We hire out floor-laying tools from 40 depots. Our customers level semi-dry sand and cement screed on their knees, and we want a laser-guided screed levelling robot to hire to them.

1. Volume is 100 machines a year. Build cost is to be no more than €7,000.
2. It levels, compacts and smooths screed to the plane of a rotary laser in one pass, flat to 3 mm under a 2 m straightedge.
3. It stands on fresh screed. Mean pressure under its more heavily loaded side stays below 6 kPa at full reach.
4. It finishes a strip at least 1,150 mm wide, and has a narrow setting of at least 650 mm for corridors.
5. It passes a 900 mm doorway, and is at most 1,000 mm long and 900 mm high.
6. It works from 20 mm below to 60 mm above the level that it stands on.
7. The screed pushes back with 100 N, and up to 2 kg clings to the working head.
8. Mass is 65 kg. Two people carry it, each lifting 330 N. Customers also shove it sideways by its ends, with 150 N.
9. It runs from a 230 V socket, draws 790 W and travels at 5 m/min or more.
10. It meets wet cement and a rinsing hose at 5 to 35 °C. The control electrics are sealed to IP65.
11. Our yards replace the surfaces that wear on screed with hand tools.
12. It keeps its place and height when power fails. Emergency stop is to EN ISO 13850, electrical equipment to EN 60204-1.
13. It takes our stock laser receiver: 62 x 28 x 168 mm, with an M5 thread in its back 106 mm above its underside and an M12 lead. The receiver turns at least 150° either way to find the laser.

---

**Wide floor, narrow door**

1. *A beam that slides, with a carriage that slides on it.* A fixed beam needs 1,150 − 119 (plate) = 1,031 mm of travel plus 81 mm of guide blocks. That is 1,112 mm of rail, which won't pass a 900 mm door. A swinging arm of 600 mm radius falls back 293 mm at the strip's edges and can't finish the corners at a wall. Here the beam moves ±283 mm and the carriage ±302 mm. Together they sweep 1,170 + 119 = 1,289 mm, from a machine 781 mm wide over its grips.
2. *A motor for each slide.* One motor with coupled belts is cheaper, but it always moves both. With its own motor the carriage alone sweeps 604 + 119 = 723 mm, the narrow setting.

**Standing on fresh screed**

3. *Two belt tracks.* I estimate 71 kg in all, with 8 kg in the beam and 15 kg in carriage, column and head, to which 2 kg of screed clings. At full reach the centre of mass moves (17 x 585 + 8 x 283) / 73 = 167 mm, so one side carries 85 %, or 607 N. At 6 kPa that needs 101,000 mm², which two wheels can't offer. A belt 224 mm wide over 480 mm between rollers gives 107,500 mm², or 5.7 kPa.
4. *An acetal sole under three cross bars carries each belt's lower run.* Without it the load would sit on the two rollers. Guide strips inside the belt run 0.5 mm from the rollers' ends and keep it on track.
5. *Worm gearmotors, 5 N m, with a 2:1 chain.* Taking 0.35 for sole friction and rolling, the loaded track needs 607 x 0.35 = 212 N. The roller gives 9.5 N m / 0.031 m = 306 N. At 30 rpm it travels 5.8 m/min. The worm holds the machine without a brake.

**Pressing to the laser's plane**

6. *The receiver rides on the column that carries the head.* A receiver on the chassis wouldn't see the beam sag as the head moves out.
7. *Two turning plates, 155 mm apart.* The front plate meets raw screed and stands 2.5 mm higher; the rear one presses that remainder down. The rear plate runs 0.8 mm off centre, so it kneads as it turns. The front plate wears most and has a steel shell on four M8 screws.
8. *One 200 W motor for both plates.* With friction of 0.6 at a mean radius of 40 mm, 100 N asks 2.4 N m. The motor gives 3.4 N m at 500 rpm. A 1:1 toothed belt in the arm drives the front plate, and a sprung idler takes up its slack.
9. *A Tr12 x 3 screw and a stepper lift the column.* A ball screw would need a brake. This thread's lead angle is 5.2°, below the 8.5° of a friction of 0.15, so it holds. Lifting (12.5 + 2) kg takes 142 N x 3 mm / (2π x 0.3) = 0.23 N m of the motor's 1.2 N m. A full step is 0.015 mm.

**Sweeping at arm's length**

10. *Size 15 profile rails.* The beam's blocks stand 120 mm apart. With the carriage fully out, the two at that end share (17 x 302 / 120 + 25 / 2) x 9.81 = 542 N of weight, against a rating of 11.4 kN each.
11. *T5 belts, 20-tooth pulleys and one type of 100 W worm motor for both slides.* Screed drag of 60 N, 50 N to accelerate 25 kg at 2 m/s², and some 20 N for seals and drag chains make 130 N. Each drive is rated at 180 N and limited to 215 N. At 200 rpm it moves 333 mm/s. Ten clamped belt teeth bear 240 N, more than the customer's 150 N shove.
12. *Rubber buffers end each sweep.* Where they touch, 6.7 mm of rail is left beyond the beam's blocks and 7.5 mm beyond the carriage's.

**Carrying, rinsing and cost**

13. *One bent steel tube, 31.75 x 1.6 mm, is the carrying frame.* At the foot, 330 N makes 66 N m of bending and 60 N m of torsion. With a section modulus of 1,088 mm³ that is about 77 MPa, a third of the yield stress.
14. *A sealed box without a fan.* A fan would draw in cement dust. An aluminium bridge through the box's floor leads heat to deck and side plates. I estimate 90 W of loss at full load and 3.7 W/K, a rise of 24 K.
15. *No piece of our own needs a mould.* At 100 a year, €10,000 of tooling would add €100 to each machine in its first year. The structure is therefore laser-cut sheet and plate, sawn bar and standard sections, and the drives are catalogue parts.
16. *Two pins hold beam and carriage for carrying.* With both at their right stops, the right-hand carrier would lift 165 N more, and 15:1 worms may run back when the machine is tilted. A button makes the control park both in the middle, with the lift 10 mm up. An 8 mm ball-lock pin with 70 mm of grip, and a head no wider than 16 mm to pass the head arm, then goes in on each side of the carriage plate, through the beam's web and the channel's front wall. The pins lock the beam and keep the carriage between them. If a slide's drive is started against a pin, its limit of 215 N at 31 mm makes 6.7 N m, some 140 MPa. The lift could bring the column's lower edge down on the pins with 750 N, so at each start the control first tries the beam, and lowers the lift only if the beam runs free. The pins come loose with the machine, with one to spare.

**How the pieces are made**

- Side plates, deck, column and covers: laser-cut and bent where needed. Bends are square and holes stay clear of them.
- Channel and beam: sawn 6.35 mm aluminium sections. The seats for rails and blocks and the outline of the beam's web are milled; the other faces stay as extruded.
- Rollers, hubs, axles, cartridges and spindles: turned. Each spindle's bearing seats are cut in one chucking.
- Plates: turned acetal. The front shell is spun stainless sheet.
- Head arm: milled acetal, with brass inserts for the cartridges' screws and steel sleeves round the main bolts.
- Frame: bent, welded to its feet, then powder coated.
- Bought: motors, rails, bearings, belts, chains, switches, enclosure, supply and receiver.

**Cables**

- Three drag chains serve the motor that rides on the beam, the carriage and the column. Motor leads end in M12 plugs.
- Mains passes a 30 mA breaker to a 24 V, 750 W supply. The stop button makes a safety relay drop two contactors in series.

**Order of assembly**

1. Join side plates and front support; add bars, soles, front axle and the beam's motor.
2. Fit rollers, track drives, belts and outer plates.
3. Fit the channel with its belt and rails, then the beam and the carriage.
4. Build the lift aside and screw it to the carriage; add the plates' motor, the arm and the plates.
5. Plug the column's leads; fit cover, receiver and chains.
6. Fit frame, deck, box, lower covers and cord mast.

For service, the shell comes off from below. A sole needs the outer plate and belt off first. The head switch's lead must be undone before the column's cover lifts away.

**Check against the brief**

The model doesn't yet have the changes called for below: it still has the carriage's old cable loop, the solid steel front axle, the steel outer plates, the stainless covers, the bare aluminium and the uncoated steel rails, and no scrapers inside the belts.

1. Cost: not costed; parts and labour have yet to be priced against the €7,000. Choices 11 and 15 serve it.
2. Flatness: to be tested.
3. Ground pressure: to be tested. The mean over the belt's lower run is 5.7 kPa on estimated masses, but the sole backs only 404 x 204 mm of it; if that took all the load, it would press with 7.4 kPa, and the tracks would have to grow by some 100 mm, which the 1,000 mm limit on length allows. The weight lies toward the front rollers, where the peak is higher; marking is to be tested.
4. Width: the wide strip is met, 1,289 mm. The narrow setting covers 723 mm, but is missed in tight corridors: with the carriage at its left stop, the drag chain's loop reaches about 540 mm from the middle, 150 mm beyond the grip. Before release the carriage's cables must be led by way of the beam, so that their loop stays within the grips; room and drag have to be worked out. In both settings the grips stand about 30 mm outside the strip, so the edge along a side wall is left to the trowel.
5. Size: met with beam and carriage parked in the middle; 781 mm wide, 879 mm long with the wall feeler, 807 mm high with the lift raised.
6. Working height: met; the front plate reaches 22 mm below, and both plates clear 80 mm above.
7. Screed load: met by calculation, with assumed friction.
8. Mass: missed, about 71 kg against 65. Each carrier then lifts 348 N with the carriage in the middle; the frame's tube bears it at 81 MPa, and its feet are to be tested. At its right stop the carriage's 15 kg, 302 mm off the middle of a frame 656 mm wide, put 416 N on the right-hand carrier, and the beam at its own right stop adds 97 N, so both are parked in the middle for carrying and pinned there (choice 16). Before release some 6 kg must come off the solid steel front axle, the steel outer plates and the stainless covers; what stiffness that costs, and how any aluminium put in their place stands wet cement, has to be worked out. The 150 N shove on a grip is met: at the tip it makes 24 N m, some 135 MPa at the screw hole against a yield stress of 235 MPa.
9. Power: 28 A for the drives and 1 A for logic at 24 V is 696 W; with 90 W of loss that makes 786 W, with almost no margin; to be tested. Speed: met, 5.8 m/min.
10. Sealing: the enclosure is rated IP65, but its cut floor needs a hose test. On a 35 °C day its inside reaches 59 °C at full load, and the supply is to be tested at that. The tracks' insides are open and have no scraper, so grit will wear belts and soles; a scraper must be added inside each belt. Wet cement attacks the bare aluminium of rollers, side plates and cartridges, and rinsing rusts the steel rails: coatings or other materials have to be chosen for them. The rinsing hose reaches the drive motors as well, so they are ordered to IP65 and need the hose test too.
11. Wear surfaces: met with hand tools. Four screws free the shell, a spring pin the rear plate, and a belt comes off once it is slackened and its outer plate unscrewed. Soles must be changed before they wear 0.8 mm, down to their screw heads.
12. Holding without power: by worm and screw, to be tested. Both standards: to be assessed.
13. Receiver: met, ±165°.

design.py (build123d, millimetres) builds the pieces and their assembly, and ends with product, the parts list, where each made piece names the folder of its shop programs. Its other words: bodies: what moves as one, the first standing still; joins: how the copies of a body hold; joints: a tree, each at 0 in the pose drawn; stops: copies that meet at the end of a range; couples: gears, screws, belts and cables; rolls: how it runs on the floor; springs: their two ends; cables: drawn only; order: each copy with the way it comes from, and how far; show: about six seconds of the product at work; along: threaded on before the wire is fixed; slings: cloth or cord fast to two bodies; bends: pressed aside as the other moves; digs: goes into the ground; carries: the load of its use; yearly: how many are made in a year; spec: the ratings, loads, sizes and flows of such a product; drives: what moves each axis; tools: tool points with their payload. Part 1 of 6:

FILE: design.py
"""Laser-guided screed levelling robot: two belt tracks, a sliding beam, a carriage, a lifting column and a two-plate head.

x runs along the beam, y to the rear (zero at the face of the carriage's rails), z up from the floor.
"""
import math
from functools import cache

from build123d import *


LEFT, RIGHT, FRONT, BACK, DOWN, UP = (-1, 0, 0), (1, 0, 0), (0, -1, 0), (0, 1, 0), (0, 0, -1), (0, 0, 1)
SIDES = (-1, 1)
ABOVE, BELOW = (Align.CENTER, Align.CENTER, Align.MIN), (Align.CENTER, Align.CENTER, Align.MAX)

# Stock: sheet gauges, plates and inch bars
INCH = 25.4
GAUGE_16, GAUGE_14, GAUGE_11, GAUGE_10 = 1.52, 1.9, 3.04, 3.42
PLATE_5, PLATE_8, PLATE_10, PLATE_13 = 4.76, 7.94, 9.53, 12.7

# Metric threads, their clearance holes and ISO 10642 countersinks
PITCH = {3: 0.5, 4: 0.7, 5: 0.8, 6: 1, 8: 1.25}
CLEAR = {3: 3.4, 4: 4.5, 5: 5.5, 6: 6.6, 8: 9}
SINK = 2.24
LEAD_IN = 0.5
EDGE_BREAK = 0.3  # on cut edges that a hand meets
PRESS = 0.09

# Standard parts
BEARING_BORE, BEARING_D, BEARING_W = 15, 32, 9  # 6002-2RS, C3
BEARING_SHOULDER, BEARING_RELIEF = 20, 27
AXLE_BEARING_BORE, AXLE_BEARING_D, AXLE_BEARING_W, AXLE_BEARING_RELIEF = 30, 42, 7, 38  # 6806-2RS, C3
HUB_SEAT = BEARING_D - 0.02  # N7
AXLE_HUB_SEAT, AXLE_HUB_PRESS = AXLE_BEARING_D - 0.01, 0.05  # the roller's tube closes this thin hub's seat to N7
SLIP_JOURNAL, AXLE_JOURNAL, TIGHT_JOURNAL = BEARING_BORE - 0.01, AXLE_BEARING_BORE - 0.01, BEARING_BORE + 0.01  # g6 where the shaft stands, k6 where it turns
THRUST_BORE, THRUST_D, THRUST_W = 8, 22, 7  # 608
KEYED_D, KEY_W, KEY_L, KEY_SEAT, KEY_WAY = 12, 4, 12, 2.5, 1.8  # DIN 6885 A
CIRCLIPS = {12: (11.5, 1), 25: (23.9, 1.2)}  # DIN 471: groove and thickness
RAIL_W, RAIL_PITCH, RAIL_SINK = 15, 60, 5.3  # profile rail 15
LOW_BLOCK_H, TALL_BLOCK_H, SHORT_BLOCK_L, LONG_BLOCK_L = 24, 28, 40, 56.6
FLANGED_HOLES, SQUARE_HOLES = (30, 38), 26
BUFFER_D, BUFFER_H, BUFFER_STUD = 20, 10, 8  # about 350 N/mm: it stops the beam from full speed and force in 3.5 mm
LARGE_WASHERS = {5: (5.3, 15, 1), 6: (6.4, 18, 1.6)}  # ISO 7093
INSERT_D, INSERT_L = 6, 10  # brass, M5
THIN_NUT = (8, 13, 4)  # ISO 4035
SENSOR_D, SENSOR_GAP, SHORT_SENSOR_L, LONG_SENSOR_L, SENSOR_PLUG_L = 12, 1.5, 45, 68, 45  # M12 x 1
SOCKET_L, ELBOW_SEAT, ELBOW_Z, ELBOW_L = 10, 16, 34, 27  # M12 socket and angled plug, IEC 61076-2
PORT_D, PORT_L, PORT_PLUG_L = 8, 7, 22  # M8 x 1, IEC 61076-2-104
CLINCH_HOLE, CLINCH_SHANK, CLINCH_H = 4.2, 1.4, 1.5  # self-clinching nut M3
GROMMET_HOLE, ENTRY_HOLE = 20, 40
PANEL_HOLE = 22.3  # IEC 60947-5-1
WORM_HOLES, WORM_PILOT, WORM_SHAFT, WORM_SHAFT_L, WORM_FLAT = 46, 24, 10, 33, 4  # worm gearmotor
WORM_OFFSET, WORM_DEPTH, WORM_L, WORM_SOCKETS = 26, 30, 126, 26
STEPPER_W, STEPPER_HOLES, STEPPER_PILOT, STEPPER_FLANGE, STEPPER_SOCKET_Z = 56.4, 47.14, 38.1, 5, 33  # NEMA 23
TOOL_HOLES, TOOL_PILOT, TOOL_MOTOR_L, TOOL_SOCKET_X = 32, 32, 170, -16  # planetary gearmotor
BELT_PITCH, BELT_W, BELT_HALF, BELT_TOOTH = 5, 10, 0.5, 1.2  # T5
PULLEY_W = 15
SWEEP_TEETH, HEAD_TEETH = 20, 27
SWEEP_R, HEAD_R = (n * BELT_PITCH / math.tau for n in (SWEEP_TEETH, HEAD_TEETH))
SWEEP_HUB, HEAD_HUB = 8, 1
IDLER_D = 30  # the least diameter for the back of a T5 belt
STUD_JOURNAL, IDLER_BORE, STUD_THREAD_L, STUD_THROW, STUD_HOLE = 8, 8.06, 6, 1.5, 8.1
CHAIN_PITCH, CHAIN_LINKS, PINION_TEETH, SPROCKET_TEETH, CHAIN_CENTRES = 6.35, 44, 10, 20, 91.5  # 04C

# Tracks
BODY_HALF = 118
BODY_OUT = BODY_HALF + PLATE_8
INNER_X = BODY_HALF + PLATE_8 / 2
TRACK_SPAN, TRACK_W, TRACK_T = 228, 224, 2
GUIDE_W, GUIDE_H, GUIDE_PLAY = 6, 4, 0.5  # K6 strips inside the belt run beside the rollers' ends and the sole
TRACK_X = BODY_OUT + TRACK_SPAN / 2
OUTER_X = BODY_OUT + TRACK_SPAN
ROLLER_D, ROLLER_WALL, ROLLER_GAP, LAGGING_D = 2.25 * INCH, INCH / 8, 12, 60
ROLLER_L = TRACK_SPAN - 2 * ROLLER_GAP
HUB_D, HUB_L, DRIVE_HUB_L, HUB_NOSE_D, HUB_GAP = 52, 14, 30, 44, 3
HUB_NOSE = ROLLER_GAP - HUB_GAP
IDLER_Y, IDLER_Z = 20, ROLLER_D / 2 + TRACK_T
DRIVE_Y, DRIVE_Z = 500, LAGGING_D / 2 + TRACK_T
NOSE_Y, TAIL_Y, OUTER_LOW, NOSE_TOP = -12, 537, 4, 70
AXLE_D, AXLE_WAIST, TENSION_X, TENSION_L, TENSION_TRAVEL = 1.25 * INCH, 28, 110, 55, 7  # the take-up is 1.2 % of the belt
STUB_PILOT, STUB_PILOT_L, SEAT_L = 14, 4, 10
CAP_D, CAP_T = 44, 5.5
BAR_W, BAR_H, BAR_Y, BAR_SCREWS = INCH / 2, 1.5 * INCH, (95, 260, 425), 20
SOLE_L, SOLE_T, SOLE_SCREWS, SOLE_RAMP = 410, 6, 150, 3
SOLE_WEAR = 0.8  # the screws' heads lie this far under the face that the belt slides on
BAR_Z = TRACK_T + SOLE_T + BAR_H / 2
HOUSING_L, HOUSING_W, HOUSING_T, HOUSING_SCREWS = 68, 42, 12.5, 52
CHAIN_X, SPROCKET_HUB, SPROCKET_KEY, HUB_KEY = 94, 15, 7, 15
SPACER_W, SPACER_H, SPACER_L, SPACER_BASE, CHAIN_WAY = 2.25 * INCH, 58, 1.5 * INCH, 6, 36
TRACK_MOTOR_Z = DRIVE_Z + CHAIN_CENTRES

# Beam and channel
SECTION_WALL = INCH / 4
SEAT, RAIL_GROOVE, LEDGE, PAD_L, PAD_CORNER = 0.5, 0.625 * INCH, 1.5, 230, 0.375 * INCH  # rails and blocks lie on milled seats, the rails against the upper shoulder
LOWER_RAIL_Z, UPPER_RAIL_Z, BEAM_RAIL_L = 105, 155, 700
BEAM_L, BEAM_DEPTH, BEAM_STOCK_H, BEAM_Y, BEAM_TOP = 744, 3.25 * INCH, 4.25 * INCH, RAIL_W - SEAT, 182.5
BEAM_UNDER, BEAM_REAR, WEB_REAR = BEAM_TOP - SECTION_WALL + SEAT, BEAM_Y + BEAM_DEPTH, BEAM_Y + SECTION_WALL - SEAT
WEB_LOW, TAB_L, TAB_LOW, WEB_CORNER = 97, 210, 79, 7
BEAM_BLOCK_X, BEAM_TRAVEL, CARRIAGE_BLOCK_X, CARRIAGE_TRAVEL = 60, 283, 20.5, 302  # where the buffers touch, 6.7 and 7.5 mm of rail are left
CHANNEL_L, CHANNEL_W, CHANNEL_H = 756, 3 * INCH, 2.25 * INCH
CHANNEL_SEAT, CHANNEL_TOP = WEB_REAR + LOW_BLOCK_H, BEAM_UNDER - LOW_BLOCK_H
CHANNEL_FRONT = CHANNEL_SEAT - SEAT
CHANNEL_REAR, CHANNEL_LOW = CHANNEL_FRONT + CHANNEL_W, CHANNEL_TOP - CHANNEL_H
CHANNEL_Y = CHANNEL_FRONT + CHANNEL_W / 2
RAIL_BAR_W, RAIL_BAR_H, RAIL_BAR_X = 0.75 * INCH - SEAT, INCH / 2 - SEAT, (-315, -200, -85, 85, 200, 315)
RAIL_BAR_Y, RAIL_BAR_Z = CHANNEL_FRONT + SECTION_WALL - LEDGE + RAIL_BAR_W / 2, CHANNEL_TOP - RAIL_BAR_H / 2
TOP_RAIL_Y = RAIL_BAR_Y + (RAIL_BAR_W - RAIL_W) / 2
STOP_L, STOP_W, STOP_Z, STOP_SCREWS, STOP_SCREW_Z, STOP_BUFFER_Y = 60, 0.75 * INCH, 140, 20, 137, WEB_REAR + 11.5
END_STOP_L, END_STOP_SCREWS = 27, 13
END_STOP_X = BEAM_TRAVEL + STOP_L / 2 + BUFFER_H + END_STOP_L / 2
BEAM_SENSOR_X, BEAM_SENSOR_Y, BEAM_LEAD_D = 290, 78, 3.5
LEAD_CLIP_X, LEAD_CLIP_W, LEAD_CLIP_T, LEAD_CLIP_SCREW = 165, 8, 1, 7  # P-clips under the channel keep the sensors' leads off the tracks
STRIP_L, STRIP_W, STRIP_H, STRIP_SCREWS = 146, 0.75 * INCH, 0.3125 * INCH, 110
STRIPS = [(-295, BEAM_Y + STRIP_W / 2), (295, BEAM_Y + STRIP_W / 2), (-45, TOP_RAIL_Y)]
BELT_ARM_W, BLOCK_W, BLOCK_H, BLOCK_SCREW_X = 1.25 * INCH, INCH, 0.75 * INCH, (336, 363)
BLOCK_L = BEAM_L / 2 - CARRIAGE_TRAVEL - BELT_ARM_W / 2 - BUFFER_H
BLOCK_Y, BLOCK_Z = BEAM_REAR - BLOCK_W / 2, BEAM_TOP + BLOCK_H / 2
GRIP_D, GRIP_WALL, GRIP_L, GRIP_TAIL, GRIP_SLOPE, GRIP_SCREWS = 0.625 * INCH, INCH / 8, 180, 14, 7, 14

# Sweep belts: each dives between two idlers to its motor, and runs round two end pulleys whose eccentric studs take up 6 mm of it either way
END_PULLEY_X, OMEGA_HALF, STAND_OFF = 351, 33, 22
CLAMP_W, CLAMP_T, CLAMP_EDGE, CLAMP_BACK, CLAMP_BOSS, CLAMP_SCREWS, CLAMP_SCREW_Y = 0.875 * INCH, 7, 6.2, 8, 26, 16, -11
HANGER_H, BACKING_H, CLAMP_TEETH, CLAMP_GROOVE = 1.25 * INCH, INCH / 4, 10, 2.8  # ten teeth bear 240 N
CLAMP_L = CLAMP_TEETH * BELT_PITCH
LOW_BELT_Y, LOW_BELT_TOP = CHANNEL_REAR - SECTION_WALL - STAND_OFF, BEAM_UNDER - HANGER_H
LOW_PULLEY_Z = LOW_BELT_TOP - BELT_HALF - SWEEP_R
LOW_MOTOR_X, LOW_MOTOR_Z, LOW_IDLER_Z, BELT_WINDOW = -68, 64.5, 118, (34, 16)
TOP_BELT_Y, TOP_PULLEY_Z = 108, BLOCK_Z - STUD_THROW
TOP_BELT_TOP = TOP_PULLEY_Z + SWEEP_R + BELT_HALF
TOP_MOTOR_Z, TOP_IDLER_Z = 172.5, 181
MOTOR_PLATE_Y, EAR_FRONT, EAR_SCREW_X, EAR_SCREW_Y = TOP_BELT_Y + STAND_OFF, 86, (59, 72), 92

# Chassis
BODY_LOW, BODY_TOP, BODY_FRONT = 7, 248, 198
WALL_TOP = BODY_TOP - 0.5
SUPPORT_FRONT, SUPPORT_SIDE_Z, SUPPORT_TOP_X = 52, (25, 80), (-90, -30, 30, 90)
SUPPORT_Y = SUPPORT_FRONT + PLATE_13 / 2
BULKHEAD_SIDE_Y, BULKHEAD_SIDE_Z, BULKHEAD_TOP_X, BULKHEAD_TOP_Z = 147, (25, 78), 82, 112
BELLY_FRONT, BELLY_LIP, BELLY_SCREW_Y = 38, 15, (80, 200, 330, 455)
WALL_SCREW_Z, REAR_SCREW_Z = 122, (45, 124, 225)
BEAM_PLUG_X = LOW_MOTOR_X + WORM_L + SOCKET_L + ELBOW_Z - ELBOW_SEAT
WALL_GROMMETS = [(-8, 214), (64, 105), *[(BEAM_PLUG_X, LOW_MOTOR_Z - WORM_OFFSET + s * WORM_SOCKETS / 2) for s in SIDES]]
SIDE_GROMMET, SIDE_HOLE = (230, 80), 13
TRAY_L, TRAY_FRONT, TRAY_TOP, TRAY_LIP, TRAY_SCREW_Z = 584, 130, 209.5, 16, 219
WALL_FACE = BODY_FRONT - GAUGE_14

# Carrying frame, deck and cord mast
FRAME_D, FRAME_WALL, FRAME_BEND = 1.25 * INCH, 1.6, 2.5 * INCH
FRAME_X, FRAME_FRONT, FRAME_REAR, FRAME_LOW, FRAME_TOP = 328, 60, 320, 231, 472
DECK_HALF, DECK_FRONT, DECK_REAR, DECK_LIP = 197, 183, 487, 16
DECK_UNDER, DECK_TOP = BODY_TOP, BODY_TOP + GAUGE_10
DECK_SCREW_Y = (215, 280, 472)
FOOT_L, FOOT_H, FOOT_GAP, FOOT_SCREW_Y, FOOT_SCREW_Z = 240, 54, 90, (-100, -18, 18, 100), 208
FOOT_UPPER_SCREWS, FOOT_UPPER_Z = 60, 238  # a pair beside the tube keeps the foot's tab on the side plate
FOOT_SCREWS = [(y, FOOT_SCREW_Z) for y in FOOT_SCREW_Y] + [(s * FOOT_UPPER_SCREWS / 2, FOOT_UPPER_Z) for s in SIDES]
MAST_D, MAST_HOLE, MAST_Y, MAST_SOCKET, MAST_TURN = INCH / 2, 12.8, 137, 14, -25
EYE_Z, EYE_R, EYE_DROP, EYE_GAP = 763, INCH, 26, 6.5  # the eye that carries the cord
CORD_D, TIE_W, TIE_T, MAST_TIE_Z = 8, 4.8, 1.2, 675
MAST_CLAMP_L, MAST_CLAMP_H, MAST_CLAMP_T, MAST_CLAMP_GAP, MAST_CLAMP_SCREWS = 64, 36, 24, 0.5, 50
MAST_FOOT = FRAME_TOP + MAST_CLAMP_H - MAST_SOCKET
MAST_SET_Z, MAST_EAR_H = 29, 16
HOLDER_Z, HOLDER_T, HOLDER_W, HOLDER_REACH, HOLDER_TURN = 605, 10, 26, 39, -50
PLUG_PINS, PLUG_L = 19, 66  # CEE 7/7

# Control box
BOX_W, BOX_D, BOX_H, LID_H, BOX_WALL, BOX_CORNER, BOX_Y = 384, 290, 145, 26, 3, 8, 335
BOX_RIB_Z, BOX_BOSS_H, BOX_RELIEF, HINGE_X, HINGE_W, LID_SCREWS = 81, INCH / 4, 300, 115, 30, (358, 264)
LID_TOP = DECK_TOP + BOX_H + LID_H
BOX_SCREWS = [(s * 170, FRAME_REAR + t * 95) for s in SIDES for t in SIDES]
BUTTONS = [(-136, 330), (50, 300), (100, 300), (150, 300), (100, 360), (150, 360)]
LEVERS = [(-76, 350), (100, 420)]
STOP_BUTTON, SOUNDER = (0, 400), (5, 330)
MAIN_SWITCH_Y, MAIN_SWITCH_Z = 400, 302
GLAND_X, GLAND_Z, GLAND_D = -110, 278, 16
PANEL_W, PANEL_D, PANEL_Z = 360, 264, DECK_TOP + BOX_BOSS_H
PANEL_TOP = PANEL_Z + PLATE_5
BRIDGE_L, BRIDGE_W, BRIDGE_Y, BRIDGE_PLAY, GASKET_W, GASKET_H = 270, 127, 396, 0.5, 6, 4.5  # the heat bridge through the box's floor
BRIDGE_SCREW_Y, PANEL_SCREWS = (360, 432), [(x, y) for x in (-40, 100) for y in (339, 454)]
CHASSIS_EARTH, DECK_EARTH, FOOT_EARTH_Y = (300, 150), (-60, 505), 60
ENTRY, EARTH, TERMINALS, TERMINALS_HOLES = (-65, 270), (-165, 440), (GLAND_X, 455), 40
ENTRY_WAYS = {"left track": (-4, 12, 5), "left track encoder": (-10, 9, 3.5), "right track": (3, 12, 5), "right track encoder": (9, 10, 3.5), "beam": (-6, 4, 5), "beam encoder": (-12, 3, 3.5),
              "carriage": (1, 4, 5), "carriage encoder": (7, 4, 3.5), "beam left": (-13, -3, 3.5), "beam right": (-7, -3, 3.5), "carriage end": (-10, -9, 3.5), "carriage middle": (-1, -3, 3.5),
              "tool": (-3, -12, 6), "lift": (5, -10, 5), "column": (11, -4, 5.5), "chassis earth": (4.5, -2.5, 2.5), "deck earth": (13, 4, 2.5), "frame earth": (11.5, -10.5, 2.5)}  # each cable's place in the entry seal, and its diameter
SUPPLY, SUPPLY_HOLES = (45, 398), (150, 50)
BOARD, BOARD_T, BOARD_EDGE, BOARD_HOLE = (45, 270), 1.6, 5, 3.2
DRIVE_HOLES = [(x, y) for y in (-50, -20, 50) for x in (-75, 0, 75)]
CONTROL_HOLES = DRIVE_HOLES[3:]
BOARD_POSTS = [(BOARD[0] + x, BOARD[1] + y) for x, y in DRIVE_HOLES]
DRIVE_SOCKETS = {**{name: (24 * k - 60, -40) for k, name in enumerate(("supply", "left track", "right track", "beam", "carriage", "tool"))}, "stepper": (74.5, -35)}
CONTROL_SOCKETS = {"left track": (-60, -16), "right track": (-45, -16), "beam": (-30, -16), "carriage": (-15, -16), "beam left": (12, -16), "beam right": (24, -16),
                   "carriage end": (36, -16), "carriage middle": (48, -16), "stepper": (62, -16), "supply": (-62, 47), "stop": (-48, 47), "column": (-22, 47), "lid": (35, 47), "ribbon": (-73, 15)}
LOW_STANDOFF, HIGH_STANDOFF = 10, 35
SUPPLY_STRIP_X, SUPPLY_STRIP_PITCH = -110, 9.5
DRIVE_BOARD_Z = PANEL_TOP + LOW_STANDOFF
CONTROL_BOARD_Z = DRIVE_BOARD_Z + BOARD_T + HIGH_STANDOFF
DRIVER, DRIVER_HOLES = (145, 271), 110
FILTER, FILTER_HOLES = (-110, 402), 60
DIN_RAIL, DIN_RAIL_L, DIN_RAIL_HOLES, DIN_RAIL_H = (-132, 298), 136, 100, 7.5  # EN 60715 TH35
CONTACTOR_W, RELAY_W, SLIM_W, BREAKER_W = 36, 22.5, 9, 18
CONTACTOR_Y, RELAY_Y, RETURN_Y, FUSE_Y, BREAKER_Y = (249, 285.5), 315.5, 332, 341.5, 355.5

HEAD_X = 254
CARRIAGE_REAR = RAIL_W - LOW_BLOCK_H
CARRIAGE_FRONT = CARRIAGE_REAR - PLATE_10
CARRIAGE_HALF, CARRIAGE_LOW, CARRIAGE_TOP = 56, 80, 394
PARK_HOLE, PARK_X, PARK_Z = 8.5, CARRIAGE_HALF + 5, 134.5  # for carrying, two loose 8 mm pins lock the beam to the channel, with the carriage plate between them
COUNTERBORE_D, COUNTERBORE_H = 0.3125 * INCH, 4.4  # for M4 cap screws, which let the blocks find their rails
BELT_ARM_H, BELT_ARM_L, BELT_ARM_SCREWS, BELT_ARM_TOP_Y = 0.75 * INCH, 125, 16, (42, 58)
BELT_ARM_Z = TOP_BELT_TOP + BACKING_H + BELT_ARM_H / 2
SENSOR_PLATE_Z = BELT_ARM_Z + BELT_ARM_H / 2
SENSOR_PLATE_TOP = SENSOR_PLATE_Z + GAUGE_11
LUG_Y, LUG_W, LUG_LOW, LUG_BUFFER_Z = 81, 18, 188, 197.5
CARRIAGE_SENSORS = [(0, STRIPS[0][1]), (-45, 58)]
CARRIAGE_SENSOR_Z = BEAM_TOP + STRIP_H + SENSOR_GAP

# Lift
LIFT_DOWN, LIFT_UP, LIFT_LEAD = 25, 80, 3
LIFT_RAIL_X, LIFT_RAIL_Z, LIFT_RAIL_L, LIFT_BLOCK_Z = 18, 272, 240, (209, 275)
SLIDE_REAR = CARRIAGE_FRONT - TALL_BLOCK_H
SLIDE_FRONT, SLIDE_Y, SLIDE_TOP = SLIDE_REAR - PLATE_8, SLIDE_REAR - PLATE_8 / 2, 442.5
SCREW_X, SCREW_Y, SCREW_LOW, SCREW_TOP = -26, -33, 245, 428
THRUST_BLOCK_L, THRUST_BLOCK_H, THRUST_Z, THRUST_SCREWS, THRUST_RELIEF = 48, 15.5, 389, 36, 19
THRUST_BLOCK_W = 2 * (SCREW_Y - SLIDE_REAR)
RETAINER_SCREWS = [(s * 17.5, 7.5) for s in SIDES]
NUT_H, NUT_TOP = 25, THRUST_Z - GAUGE_11 - LIFT_DOWN
NUT_Z = NUT_TOP - NUT_H / 2
LIFT_SWITCH_X, LIFT_SENSOR_Z = -44, (260, 379)
LIFT_STOP_X, LIFT_STOP_Z = -STOP_W / 2, NUT_TOP - NUT_H - LIFT_UP - END_STOP_L / 2
SHELF_SCREW_X, STEPPER_Z = (12, 30), SLIDE_TOP + PLATE_10
LIFT_COUPLING_Z, LIFT_COUPLING_D, LIFT_COUPLING_L = 429.5, 20, 25
CABLE_WAY_X, CABLE_WAY_Z = 35, 246

# Column and receiver
COLUMN_HALF, COLUMN_FRONT, COLUMN_REAR, COLUMN_LOW, COLUMN_TOP, BACK_PANEL_LOW = 63, -145, -2, 158, 513, 275
COLUMN_IN, COLUMN_CEILING = COLUMN_HALF - GAUGE_16, COLUMN_TOP - GAUGE_16
COLUMN_SEAM = COLUMN_FRONT + 15
COVER_SCREW_Z, COVER_GROMMET = (166, 190, 218), (-44, 227)
SADDLE_Y, SADDLE_Z, SADDLE_SCREWS, NECK_LEAD_D = -82, 405, 22, 3
JUNCTION_X, JUNCTION_Z, JUNCTION_H, JUNCTION_T, JUNCTION_SCREWS, JUNCTION_PORTS = 16, 414, 40, 22, 22, (16, 20)
NECK_Y, NECK_D, NECK_Z, NECK_H, NECK_BORE, SOCKET_Z = -90, 50, 521, 33, 14, 540
SPIGOT_D, SPIGOT_L, O_RING_Z, O_RING_BORE, O_RING_CORD = 25, 31, 512, 22.5, 1.5
BUSH_D, BUSH_L, BUSH_W, BUSH_T, BUSH_SCREWS = 46, 90, 50, 10, 74
BUSH_LOW = COLUMN_CEILING - BUSH_T
STOP_PIN_D, STOP_PIN_L, STOP_PIN_R, STOP_PIN_Z = 5, 18, 20, 495
SWIVEL = 180 - math.degrees(math.asin(STOP_PIN_D / STOP_PIN_R))
RECEIVER_W, RECEIVER_T, RECEIVER_H = 62, 28, 168
VIAL_D, VIAL_L, VIAL_Z, DATUM_NOTCH_Z = 4.5, 16, 54, (112, 135)
RECEIVER_Z = NECK_Z + NECK_H + PLATE_5
BRACKET_W, BRACKET_H, BRACKET_SCREWS, KNOB_Z = 40, 125, [(s * 12, -7) for s in SIDES], 665

# Head
STOOL_W, STOOL_SCREW_X, STOOL_SCREW_Z, STOOL_BOLTS = 2.5 * INCH, 44, (168, 192), (86, 42)
STOOL_L = 2 * (COLUMN_IN - LOW_STANDOFF)
REAR_Y, SPINDLE_CENTRES = SLIDE_FRONT - STOOL_W / 2, 155
FRONT_Y = REAR_Y - SPINDLE_CENTRES
SKIRT_SCREW = (REAR_Y - (STOOL_W - SECTION_WALL) / 2, 165)
ARM_W, ARM_H, ARM_LOW, ARM_NOSE, ARM_TAIL, ARM_CORNER = 104, 38, 108, 41, 31, 6
ARM_TOP = ARM_LOW + ARM_H
ARM_COVER_TOP = ARM_TOP + GAUGE_16
STOOL_TOP = ARM_COVER_TOP + STOOL_W
POCKET_W, POCKET_CORNER, POCKET_FLOOR = 56, 8.5, 125.5
SLEEVE_D, SLEEVE_HOLE, SLEEVE_L = 0.375 * INCH, 9.48, ARM_H - 0.1  # the bolts squeeze the arm by 0.1, then bear on their sleeves
TENSIONER_X, TENSIONER_Y, TENSIONER_Z, TENSIONER_TRAVEL = -4.5, -97, 115, 3  # on the head belt's slack side
SLIDER_W, SLIDER_BASE, SLIDER_NOSE, SLIDER_STEP, SLIDER_TAIL, SLIDER_CORNER, SLIDER_PLAY = 24, 8, 11, -19, -38.5, 6.7, 0.2
SPRING_D, SPRING_WIRE, SPRING_COILS, SPRING_L, SPRING_FREE = 10, 1.2, 6, 19, 27  # 35 N
ARM_COVER_SCREWS = [(s * 44, y) for s in SIDES for y in (-74, -188)]
SWITCH_SCREWS, SWITCH_Y, SWITCH_W, SWITCH_H, SWITCH_L = 20, -189, 31, 28, 62  # EN 50047
CARTRIDGE_D, CARTRIDGE_H, CARTRIDGE_PILOT, CARTRIDGE_SCREWS, SEAL_W, SEAL_ROOM = 75, 18, 44, 42, 5, 5.5
CARTRIDGE_LOW = ARM_LOW - CARTRIDGE_H
SPINDLE_BEARING_Z = (CARTRIDGE_LOW + SEAL_ROOM, POCKET_FLOOR - BEARING_W)
SPINDLE_D, SPINDLE_END_D, SPINDLE_END_L, FRONT_SPINDLE_TOP, REAR_SPINDLE_TOP = 20, 16, 30, 144.5, 178
HEAD_BELT_Z = POCKET_FLOOR + HEAD_HUB + PULLEY_W / 2
HEAD_CLIP_Z, HEAD_KEY_Z = HEAD_BELT_Z + PULLEY_W / 2, 133
TOOL_COUPLING_Z, TOOL_COUPLING_D, TOOL_COUPLING_L, TOOL_FLAT, TOOL_FLAT_L = 180, 30, 35, 5, 14
DRUM_HUB_D, DRUM_HUB_TOP, DRUM_PIN_D, DRUM_PIN_Z, DRUM_POCKET = 50, 60, 6, 50, 42
REAR_DRUM_D, REAR_DRUM_LOW, REAR_DRUM_TOP, REAR_DRUM_BORE, REAR_DRUM_TURN = 128, 0.5, 68, 110, 105
ECCENTRIC = 0.8
SHELL_D, SHELL_LOW, SHELL_TOP, SHELL_CORNER, SHELL_SCREW_Z, SHELL_TURN = 119, 3, 76, 4, 61, -25
RIM_D, RIM_H, FRONT_DRUM_BORE = 129, 8, 83
FRONT_DRUM_D = SHELL_D - 2 * GAUGE_16 - 0.4

# Drag chains: link pitch, height and width, and each link's heading from the fixed end
CHAIN_SKIN, CHAIN_TONGUE, CHAIN_SCREW = 1.5, 22, 15
SWEEP_LINK, SWEEP_CHAIN_X, SWEEP_CHAIN_Y = (16, 16, 36), -24, 158
SWEEP_ONE_WAY = 32  # so many links from the fixed end lock straight, and carry the loop beyond the tray's left end
CHAIN_TAB_Y, CHAIN_TAB_TOP = 118, TRAY_TOP + 60  # the moving end rides 40 mm clear of the lower run
LIFT_LINK, LIFT_CHAIN_X, LIFT_CHAIN_Z = (12.5, 12, 26), 47, 276
BEAM_LINK, BEAM_CHAIN_X, BEAM_CHAIN_Z = (16, 10, 16), -15, WALL_GROMMETS[1][1]


def chain_reach(link, headings):
    return sum((Vector(link[0], 0).rotate(Axis.Z, heading) for heading in headings), Vector())


def levelled(link, headings, rise):
    """These headings, and two more links that end level at this rise."""
    return headings + [math.degrees(math.asin((rise - chain_reach(link, headings).Y) / link[0])), 0]


# At the right stops the sweep chain has two and a half links to spare.
SWEEP_HEADINGS = levelled(SWEEP_LINK, [180] * 10 + list(range(171, 0, -18)) + [-1, -7, -14, -22, -30] + [-34] * 7 + [-32, -24, -14, -2] + [0] * 9 + [4, 16, 34, 52, 56, 41, 24], CHAIN_TAB_TOP - TRAY_TOP)
BEAM_HEADINGS = levelled(BEAM_LINK, [180] * 10 + list(range(162, 0, -36)) + [0] * 12, WALL_FACE - MOTOR_PLATE_Y - PLATE_5 - BEAM_LINK[1])
LIFT_HEADINGS = [90] * 7 + list(range(99, 270, 18)) + [270] * 4
SWEEP_CHAIN_END, BEAM_CHAIN_END = SWEEP_CHAIN_X + chain_reach(SWEEP_LINK, SWEEP_HEADINGS).X, BEAM_CHAIN_X + chain_reach(BEAM_LINK, BEAM_HEADINGS).X
LIFT_CHAIN_END, LIFT_TAB_Y = LIFT_CHAIN_Z + chain_reach(LIFT_LINK, LIFT_HEADINGS).Y, COLUMN_REAR - chain_reach(LIFT_LINK, LIFT_HEADINGS).X


# ---------------------------------------------------------------- features

def at(point, z_dir=UP, x_dir=None):
    """A place whose z axis points along z_dir."""
    return Location(Plane(origin=point, z_dir=z_dir, x_dir=x_dir or (BACK if z_dir[0] else RIGHT)))


def grid(a, b=None, about=(0, 0)):
    """The corners of a hole pattern a by b."""
    return [(about[0] + s * a / 2, about[1] + t * (b or a) / 2) for s in SIDES for t in SIDES]


def pair(span, about=0):
    return [about + s * span / 2 for s in SIDES]


def rail_holes(length):
    count = (length - 12) // RAIL_PITCH + 1
    return [(k - (count - 1) / 2) * RAIL_PITCH for k in range(count)]


def drilled(d, depth, face, points, sink=0):
    """Holes from points on a face that looks along face, countersunk to the diameter sink."""
    with Locations(*[Plane(origin=p, z_dir=face) for p in points]):
        Cylinder(d / 2, depth, align=BELOW, mode=Mode.SUBTRACT)
        if sink:
            Cone(0, sink / 2, sink / 2, align=BELOW, mode=Mode.SUBTRACT)


def countersunk(m, depth, face, points):
    drilled(CLEAR[m], depth, face, points, SINK * m)


def blind(d, depth, face, points):
    """Holes that end in the drill's point."""
    drilled(d, depth, face, points)
    with Locations(*[Plane(origin=p, z_dir=face).offset(-depth) for p in points]):
        Cone(0, d / 2, 0.3 * d, align=BELOW, mode=Mode.SUBTRACT)


def tapped(m, depth, face, points):
    """Blind threads, drilled three pitches deeper."""
    blind(m - PITCH[m], depth + 3 * PITCH[m], face, points)
    drilled(m, depth, face, points)


def block(xs, ys, zs, mode=Mode.ADD):
    with Locations((sum(xs) / 2, sum(ys) / 2, sum(zs) / 2)):
        Box(abs(xs[1] - xs[0]), abs(ys[1] - ys[0]), abs(zs[1] - zs[0]), mode=mode)


def disc(d, z0, z1, mode=Mode.ADD):
    with Locations((0, 0, (z0 + z1) / 2)):
        Cylinder(d / 2, abs(z1 - z0), mode=mode)


def outline(plane, *corners):
    """A sketch through corners (u, v) or (u, v, edge): a positive edge is a radius, a negative one a chamfer."""
    with BuildSketch() as sketch:
        with BuildLine():
            Polyline(*[c[:2] for c in corners], close=True)
        make_face()
        for u, v, edge in (c for c in corners if len(c) == 3):
            corner = sketch.vertices().sort_by_distance((u, v, 0))[0]
            fillet(corner, edge) if edge > 0 else chamfer(corner, -edge)
    return plane * sketch.sketch


def half_section(*corners):
    """The section of a turned piece through corners (diameter, z) or (diameter, z, edge)."""
    return outline(Plane.XZ, *[(c[0] / 2, *c[1:]) for c in corners])


def folded(plane, t, r, *outside):
    """The section of a sheet whose outer face runs through these corners and turns left by right angles."""
    points = [Vector(p) for p in outside]
    inward = [Vector(), *[(b - a).normalized().rotate(Axis.Z, 90) * t for a, b in zip(points, points[1:])], Vector()]
    inside = [tuple(p + inward[k] + inward[k + 1])[:2] for k, p in enumerate(points)]
    return outline(plane, outside[0], *[(*p, r + t) for p in outside[1:-1]], outside[-1], inside[-1], *[(*p, r) for p in inside[-2:0:-1]], inside[0])


def cut_edges(sheet, t):
    """The outline of a sheet, on both of its faces."""
    across = sheet.edges().filter_by(lambda edge: abs(edge.length - t) < 0.001)
    rims = [face for face in sheet.faces() if any(edge in across for edge in face.edges())]
    return [edge for face in rims for edge in face.edges() if edge not in across and not edge.is_closed]


def brushed(edges, size):
    """Breaks cut edges. A size of 0 leaves the sheet as it comes off the laser or the brake."""
    if size:
        chamfer(edges, size)


def hexagon(across_flats, z):
    with BuildSketch(Plane.XY.offset(z)) as sketch:
        RegularPolygon(across_flats / 2, 6, major_radius=False)
    return sketch.sketch


def motor_holes(x, z, t):
    """For a sweep motor's pilot and screws, in a plate that stands on the xz plane."""
    drilled(WORM_PILOT + 0.3, t, FRONT, [(x, 0, z)])
    drilled(CLEAR[5], t, FRONT, [(u, 0, v) for u, v in grid(WORM_HOLES, about=(x, z))])


def key_seat(shaft_d, z):
    """The floor of a DIN 6885 key seat on the +x side of a shaft along z."""
    with BuildSketch(Plane.YZ.offset(shaft_d / 2 - KEY_SEAT)) as sketch:
        with Locations((0, z)):
            SlotOverall(KEY_L, KEY_W, rotation=90)
    return sketch.sketch


# ---------------------------------------------------------------- chassis and tracks

def make_inner_plate():
    face = PLATE_8 / 2
    with BuildPart() as plate:
        extrude(outline(Plane.YZ, (NOSE_Y + 6, BODY_LOW, 6), (TAIL_Y, BODY_LOW), (TAIL_Y, BODY_TOP), (BODY_FRONT, BODY_TOP), (BODY_FRONT, CHANNEL_LOW),
                        (CHANNEL_FRONT + 2, CHANNEL_LOW), (CHANNEL_FRONT + 2, NOSE_TOP - 4, 4), (NOSE_Y + 6, NOSE_TOP - 4, 17)), face, both=True)
        with BuildSketch(Plane.YZ):
            with Locations((IDLER_Y + TENSION_TRAVEL - 20, IDLER_Z)):  # fork for the front axle
                SlotCenterToCenter(40, AXLE_BEARING_BORE + 0.3)
            with Locations(*grid(WORM_HOLES, about=(DRIVE_Y, TRACK_MOTOR_Z))):  # slots that tension the chain
                SlotCenterToCenter(6, CLEAR[5] + 0.3, rotation=90)
            with Locations((DRIVE_Y, DRIVE_Z)):
                Circle(BEARING_RELIEF / 2)
        extrude(amount=face, both=True, mode=Mode.SUBTRACT)
        drilled(CLEAR[5], PLATE_8, RIGHT, [(face, y, z) for y in BAR_Y for z in pair(BAR_SCREWS, BAR_Z)] + [(face, BULKHEAD_SIDE_Y, z) for z in BULKHEAD_SIDE_Z])
        drilled(CLEAR[6], PLATE_8, RIGHT, [(face, SUPPORT_Y, z) for z in SUPPORT_SIDE_Z])
        drilled(SIDE_HOLE, PLATE_8, RIGHT, [(face, *SIDE_GROMMET)])
        drilled(4, PLATE_8, RIGHT, [(face, *CHASSIS_EARTH)])
        drilled(CLEAR[5], PLATE_8, RIGHT, [(face, FRAME_REAR - FOOT_EARTH_Y, FOOT_SCREW_Z)])  # clears the frame's earth screw
        drilled(5, PLATE_8, RIGHT, [(face, y, DRIVE_Z) for y in pair(HOUSING_SCREWS, DRIVE_Y)])
        drilled(6, PLATE_8, RIGHT, [(face, FRAME_REAR + y, z) for y, z in FOOT_SCREWS])
        tapped(4, 10, DOWN, [(0, y, BODY_LOW) for y in BELLY_SCREW_Y])
        tapped(4, 12, UP, [(0, y, BODY_TOP) for y in DECK_SCREW_Y + BRIDGE_SCREW_Y])
        tapped(4, 10, FRONT, [(0, BODY_FRONT, z) for z in (WALL_SCREW_Z, TRAY_SCREW_Z)])
        tapped(4, 10, BACK, [(0, TAIL_Y, z) for z in REAR_SCREW_Z])
    return plate.part


def make_outer_plate(side):
    """The left and right plates differ in the face that is countersunk."""
    face = PLATE_5 / 2
    with BuildPart() as plate:
        extrude(outline(Plane.YZ, (NOSE_Y, OUTER_LOW, 28), (TAIL_Y, OUTER_LOW, 28), (TAIL_Y, NOSE_TOP, 22), (NOSE_Y, NOSE_TOP, 30)), face, both=True)
        with BuildSketch(Plane.YZ):
            with Locations((IDLER_Y, IDLER_Z)):
                SlotCenterToCenter(2 * TENSION_TRAVEL, STUB_PILOT + 0.3)
            with Locations((DRIVE_Y, DRIVE_Z)):
                Circle((STUB_PILOT + 0.3) / 2)
        extrude(amount=face, both=True, mode=Mode.SUBTRACT)
        countersunk(5, PLATE_5, (side, 0, 0), [(side * face, y, z) for y in BAR_Y for z in pair(BAR_SCREWS, BAR_Z)])
    return plate.part


def make_left_outer_plate():
    return make_outer_plate(-1)


def make_right_outer_plate():
    return make_outer_plate(1)


def make_front_support():
    with BuildPart() as support:
        block(pair(2 * BODY_HALF), pair(PLATE_13), (BODY_LOW, CHANNEL_LOW))
        for s in SIDES:
            tapped(6, 14, (s, 0, 0), [(s * BODY_HALF, 0, z) for z in SUPPORT_SIDE_Z])
        tapped(5, 12, UP, [(x, 0, CHANNEL_LOW) for x in SUPPORT_TOP_X])
    return support.part


def make_bulkhead():
    t, flange = GAUGE_11, BULKHEAD_SIDE_Y - CHANNEL_REAR
    with BuildPart() as bulkhead:
        extrude(folded(Plane.XY.offset(BODY_LOW + 3), t, 4, (-BODY_HALF, flange + 12), (-BODY_HALF, 0), (BODY_HALF, 0), (BODY_HALF, flange + 12)), 82, dir=UP)
        tab, top = BULKHEAD_TOP_X + 20, BULKHEAD_TOP_Z + 10
        extrude(outline(Plane.XZ, (-tab, LOW_MOTOR_Z), (tab, LOW_MOTOR_Z), (tab, top, 6), (-tab, top, 6)), t, dir=BACK)
        motor_holes(LOW_MOTOR_X, LOW_MOTOR_Z, t)
        drilled(CLEAR[5], t, FRONT, [(s * BULKHEAD_TOP_X, 0, BULKHEAD_TOP_Z) for s in SIDES])
        for s in SIDES:
            drilled(CLEAR[5], t, (s, 0, 0), [(s * BODY_HALF, flange, z) for z in BULKHEAD_SIDE_Z])
    return bulkhead.part


def make_belly_plate():
    t = GAUGE_14
    with BuildPart() as belly:
        extrude(folded(Plane.YZ, t, 2, (BELLY_FRONT, BELLY_LIP), (BELLY_FRONT, 0), (TAIL_Y, 0)), BODY_HALF - 1, both=True)
        block(pair(2 * BODY_OUT), (SUPPORT_FRONT, TAIL_Y), (0, t))
        drilled(CLEAR[4], t, DOWN, [(s * INNER_X, y, 0) for s in SIDES for y in BELLY_SCREW_Y])
    return belly.part


def make_front_wall():
    t, narrow, step = GAUGE_14, BODY_HALF - 0.5, CHANNEL_LOW + 0.5
    with BuildPart() as wall:
        extrude(outline(Plane.XZ, (-narrow, BODY_LOW + 0.5), (narrow, BODY_LOW + 0.5), (narrow, step), (BODY_OUT, step, 2), (BODY_OUT, WALL_TOP, 2),
                        (-BODY_OUT, WALL_TOP, 2), (-BODY_OUT, step, 2), (-narrow, step)), t, dir=BACK)
        drilled(CLEAR[4], t, FRONT, [(s * INNER_X, 0, z) for s in SIDES for z in (WALL_SCREW_Z, TRAY_SCREW_Z)])
        drilled(GROMMET_HOLE, t, FRONT, [(x, 0, z) for x, z in WALL_GROMMETS])
        drilled(CLINCH_HOLE, t, FRONT, [(BEAM_CHAIN_X + CHAIN_SCREW, 0, z) for z in pair(BEAM_LINK[2] / 2, BEAM_CHAIN_Z)])
    return wall.part


def make_rear_cover():
    with BuildPart() as cover:
        with BuildSketch(Plane.XZ):
            with Locations((0, (BODY_LOW + WALL_TOP) / 2)):
                RectangleRounded(2 * BODY_OUT, WALL_TOP - BODY_LOW, 2)
        extrude(amount=-GAUGE_14)
        drilled(CLEAR[4], GAUGE_14, FRONT, [(s * INNER_X, 0, z) for s in SIDES for z in REAR_SCREW_Z])
    return cover.part


def make_track_bar():
    with BuildPart() as bar:
        Box(TRACK_SPAN, BAR_W, BAR_H)
        for s in SIDES:
            tapped(5, 14, (s, 0, 0), [(s * TRACK_SPAN / 2, 0, z) for z in pair(BAR_SCREWS)])
        tapped(5, 12, DOWN, [(x, 0, -BAR_H / 2) for x in pair(SOLE_SCREWS)])
    return bar.part


def make_sole():
    with BuildPart() as sole:
        with BuildSketch():
            RectangleRounded(ROLLER_L, SOLE_L, 8)
        extrude(amount=SOLE_T)
        for s in SIDES:  # the belt runs on over these ramps
            extrude(outline(Plane.YZ, (s * SOLE_L / 2, 0), (s * SOLE_L / 2, SOLE_RAMP), (s * (SOLE_L / 2 - SOLE_RAMP), 0)), ROLLER_L, both=True, mode=Mode.SUBTRACT)
        drilled(CLEAR[5], SOLE_T, DOWN, [(x, y - BAR_Y[1], 0) for x in pair(SOLE_SCREWS) for y in BAR_Y], SINK * 5 + 2 * SOLE_WEAR)
    return sole.part


def make_roller_tube():
    end, bore = ROLLER_L / 2, ROLLER_D - 2 * ROLLER_WALL
    with BuildPart() as tube:
        revolve(half_section((ROLLER_D, -end), (ROLLER_D, end), (HUB_D, end, -LEAD_IN), (HUB_D, end - HUB_L), (bore, end - HUB_L),
                             (bore, HUB_L - end), (HUB_D, HUB_L - end), (HUB_D, -end, -LEAD_IN)), Axis.Z)
    return tube.part


def make_bearing_hub():
    """A roller's outer end. Its nose takes the bearing out under the belt's guide strip."""
    end = -HUB_NOSE - HUB_L
    with BuildPart() as hub:
        revolve(half_section((HUB_SEAT, 0, -LEAD_IN), (HUB_NOSE_D, 0, -LEAD_IN), (HUB_NOSE_D, -HUB_NOSE), (HUB_D + PRESS, -HUB_NOSE, -0.3), (HUB_D + PRESS, end, -0.3),
                             (BEARING_RELIEF, end), (BEARING_RELIEF, -BEARING_W), (HUB_SEAT, -BEARING_W)), Axis.Z)
    return hub.part


def make_axle_hub():
    """A front roller's inner end."""
    with BuildPart() as hub:
        revolve(half_section((AXLE_HUB_SEAT, 0, -LEAD_IN), (HUB_D + AXLE_HUB_PRESS, 0, -0.3), (HUB_D + AXLE_HUB_PRESS, -HUB_L, -0.3), (AXLE_BEARING_RELIEF, -HUB_L),
                             (AXLE_BEARING_RELIEF, -AXLE_BEARING_W), (AXLE_HUB_SEAT, -AXLE_BEARING_W)), Axis.Z)
    return hub.part


def make_drive_hub():
    with BuildPart() as hub:
        revolve(half_section((BEARING_BORE, 0, -LEAD_IN), (HUB_D + PRESS, 0, -0.3), (HUB_D + PRESS, -HUB_L, -0.3), (34, -HUB_L),
                             (34, -DRIVE_HUB_L, -LEAD_IN), (BEARING_BORE, -DRIVE_HUB_L, -LEAD_IN)), Axis.Z)
        block((0, BEARING_BORE / 2 + KEY_WAY), pair(KEY_W), (0, -DRIVE_HUB_L), Mode.SUBTRACT)
    return hub.part


def make_drive_shaft():
    """z points inward from the roller's end face."""
    collar = ROLLER_GAP + PLATE_8
    seat = collar + BEARING_W
    with BuildPart() as shaft:
        revolve(half_section((0, -DRIVE_HUB_L), (BEARING_BORE + 0.04, -DRIVE_HUB_L, -1), (BEARING_BORE + 0.04, 0), (BEARING_SHOULDER, 0), (BEARING_SHOULDER, collar),
                             (TIGHT_JOURNAL, collar), (TIGHT_JOURNAL, seat, -LEAD_IN), (KEYED_D, seat), (KEYED_D, seat + 18, -LEAD_IN), (0, seat + 18)), Axis.Z)
        extrude(key_seat(KEYED_D, seat + SPROCKET_KEY), KEY_W, mode=Mode.SUBTRACT)
        extrude(key_seat(BEARING_BORE, -HUB_KEY), KEY_W, mode=Mode.SUBTRACT)
    return shaft.part


def make_front_axle():
    """It runs through both rollers into the outer plates' slots, so that its two screws move the rollers square."""
    body, seat, shoulder, tip = BODY_HALF - 0.2, BODY_OUT + ROLLER_GAP + SEAT_L, OUTER_X - HUB_GAP - BEARING_W, OUTER_X + STUB_PILOT_L
    waist = shoulder - HUB_L - 2
    end = [(AXLE_D, body, -0.3), (AXLE_JOURNAL, body), (AXLE_JOURNAL, seat, -LEAD_IN), (AXLE_WAIST, seat), (AXLE_WAIST, waist, -1), (BEARING_SHOULDER, waist), (BEARING_SHOULDER, shoulder),
           (SLIP_JOURNAL, shoulder), (SLIP_JOURNAL, OUTER_X - 1), (STUB_PILOT, OUTER_X - 0.3), (STUB_PILOT, tip, -LEAD_IN), (0, tip)]
    with BuildPart() as axle:
        revolve(half_section(*[(c[0], -c[1], *c[2:]) for c in end[::-1]], *end), Axis.Z)
        drilled(8, AXLE_D, RIGHT, [(AXLE_D / 2, 0, s * TENSION_X) for s in SIDES])
        for s in SIDES:
            tapped(6, 16, (0, 0, s), [(0, 0, s * tip)])
    return axle.part


def make_sleeve(bore, d, length):
    with BuildPart() as sleeve:
        disc(d, 0, length)
        drilled(bore, length, DOWN, [(0, 0, 0)])
    return sleeve.part


def make_axle_spacer():
    return make_sleeve(BEARING_BORE + 0.2, BEARING_SHOULDER, HUB_GAP)


def make_stub_axle():
    with BuildPart() as stub:
        revolve(half_section((6, -STUB_PILOT_L), (STUB_PILOT, -STUB_PILOT_L, -LEAD_IN), (STUB_PILOT, 0), (BEARING_SHOULDER, 0), (BEARING_SHOULDER, HUB_GAP),
                             (SLIP_JOURNAL, HUB_GAP), (SLIP_JOURNAL, HUB_GAP + SEAT_L, -LEAD_IN), (6, HUB_GAP + SEAT_L)), Axis.Z)
    return stub.part

def make_axle_cap():
    with BuildPart() as cap:
        revolve(half_section((0, 0), (CAP_D, 0), (CAP_D, 3), (CAP_D / 2, CAP_T), (0, CAP_T)), Axis.Z)
        countersunk(6, CAP_T, UP, [(0, 0, CAP_T)])
    return cap.part


def make_bearing_housing():
    with BuildPart() as housing:
        with BuildSketch():
            RectangleRounded(HOUSING_L, HOUSING_W, 8)
        extrude(amount=-HOUSING_T)
        drilled(BEARING_D, BEARING_W, UP, [(0, 0, 0)], BEARING_D + 2 * LEAD_IN)
        drilled(BEARING_RELIEF, HOUSING_T, UP, [(0, 0, 0)])
        drilled(CLEAR[5], HOUSING_T, UP, [(x, 0, 0) for x in pair(HOUSING_SCREWS)])
    return housing.part


def make_motor_spacer():
    """Sits on a track motor's pilot; the chain runs between its legs."""
    with BuildPart() as spacer:
        Box(SPACER_W, SPACER_H, SPACER_L, align=ABOVE)
        block(pair(CHAIN_WAY), pair(SPACER_H), (SPACER_BASE, SPACER_L), Mode.SUBTRACT)
        drilled(WORM_PILOT + 0.1, SPACER_BASE, DOWN, [(0, 0, 0)], WORM_PILOT + 0.1 + 2 * LEAD_IN)
        drilled(CLEAR[5], SPACER_L, DOWN, [(x, y, 0) for x, y in grid(WORM_HOLES)])
    return spacer.part


# ---------------------------------------------------------------- channel and beam

def make_channel():
    """The origin is the middle of the underside."""
    front, rear, wall, shoulder = -CHANNEL_W / 2, CHANNEL_W / 2, SECTION_WALL, LOWER_RAIL_Z + RAIL_W / 2 - CHANNEL_LOW
    with BuildPart() as channel:
        Box(CHANNEL_L, CHANNEL_W, CHANNEL_H, align=ABOVE)
        block(pair(CHANNEL_L), (front + wall, rear - wall), (wall, CHANNEL_H), Mode.SUBTRACT)
        block(pair(CHANNEL_L), (front, front + SEAT), (shoulder - RAIL_GROOVE, shoulder), Mode.SUBTRACT)  # the front rail's seat
        block(pair(CHANNEL_L), (front + wall - LEDGE, front + wall), (CHANNEL_H - RAIL_BAR_H, CHANNEL_H), Mode.SUBTRACT)  # the rail bar's
        drilled(4, wall, FRONT, [(x, front, LOWER_RAIL_Z - CHANNEL_LOW) for x in rail_holes(CHANNEL_L)])
        drilled(5, wall, FRONT, [(x, front, STOP_SCREW_Z - CHANNEL_LOW) for s in SIDES for x in pair(END_STOP_SCREWS, s * END_STOP_X)])
        drilled(PARK_HOLE, wall, FRONT, [(s * PARK_X, front, PARK_Z - CHANNEL_LOW) for s in SIDES])
        countersunk(4, wall, FRONT, [(x, front, RAIL_BAR_Z - CHANNEL_LOW) for x in RAIL_BAR_X])
        drilled(STUD_HOLE, wall, BACK, [(s * END_PULLEY_X, rear, LOW_PULLEY_Z + STUD_THROW - CHANNEL_LOW) for s in SIDES])
        drilled(6, wall, BACK, [(LOW_MOTOR_X + s * OMEGA_HALF, rear, LOW_IDLER_Z - CHANNEL_LOW) for s in SIDES])
        drilled(5, wall, BACK, [(s * BULKHEAD_TOP_X, rear, BULKHEAD_TOP_Z - CHANNEL_LOW) for s in SIDES])
        drilled(CLEAR[5], wall, DOWN, [(x, SUPPORT_Y - CHANNEL_Y, 0) for x in SUPPORT_TOP_X])
        with BuildSketch():  # the endless belt's loop drops through here
            with Locations((LOW_MOTOR_X, LOW_BELT_Y - CHANNEL_Y)):
                SlotCenterToCenter(*BELT_WINDOW)
        extrude(amount=wall, mode=Mode.SUBTRACT)
        drilled(SENSOR_D, wall, DOWN, [(s * BEAM_SENSOR_X, BEAM_SENSOR_Y - CHANNEL_Y, 0) for s in SIDES])
        drilled(3, wall, DOWN, [(s * LEAD_CLIP_X, BEAM_SENSOR_Y - LEAD_CLIP_SCREW - CHANNEL_Y, 0) for s in SIDES])
    return channel.part


def make_rail_bar():
    with BuildPart() as bar:
        Box(CHANNEL_L, RAIL_BAR_W, RAIL_BAR_H)
        drilled(4, RAIL_BAR_H, UP, [(x, TOP_RAIL_Y - RAIL_BAR_Y, RAIL_BAR_H / 2) for x in rail_holes(CHANNEL_L)])
        tapped(4, 13, FRONT, [(x, -RAIL_BAR_W / 2, 0) for x in RAIL_BAR_X])
    return bar.part
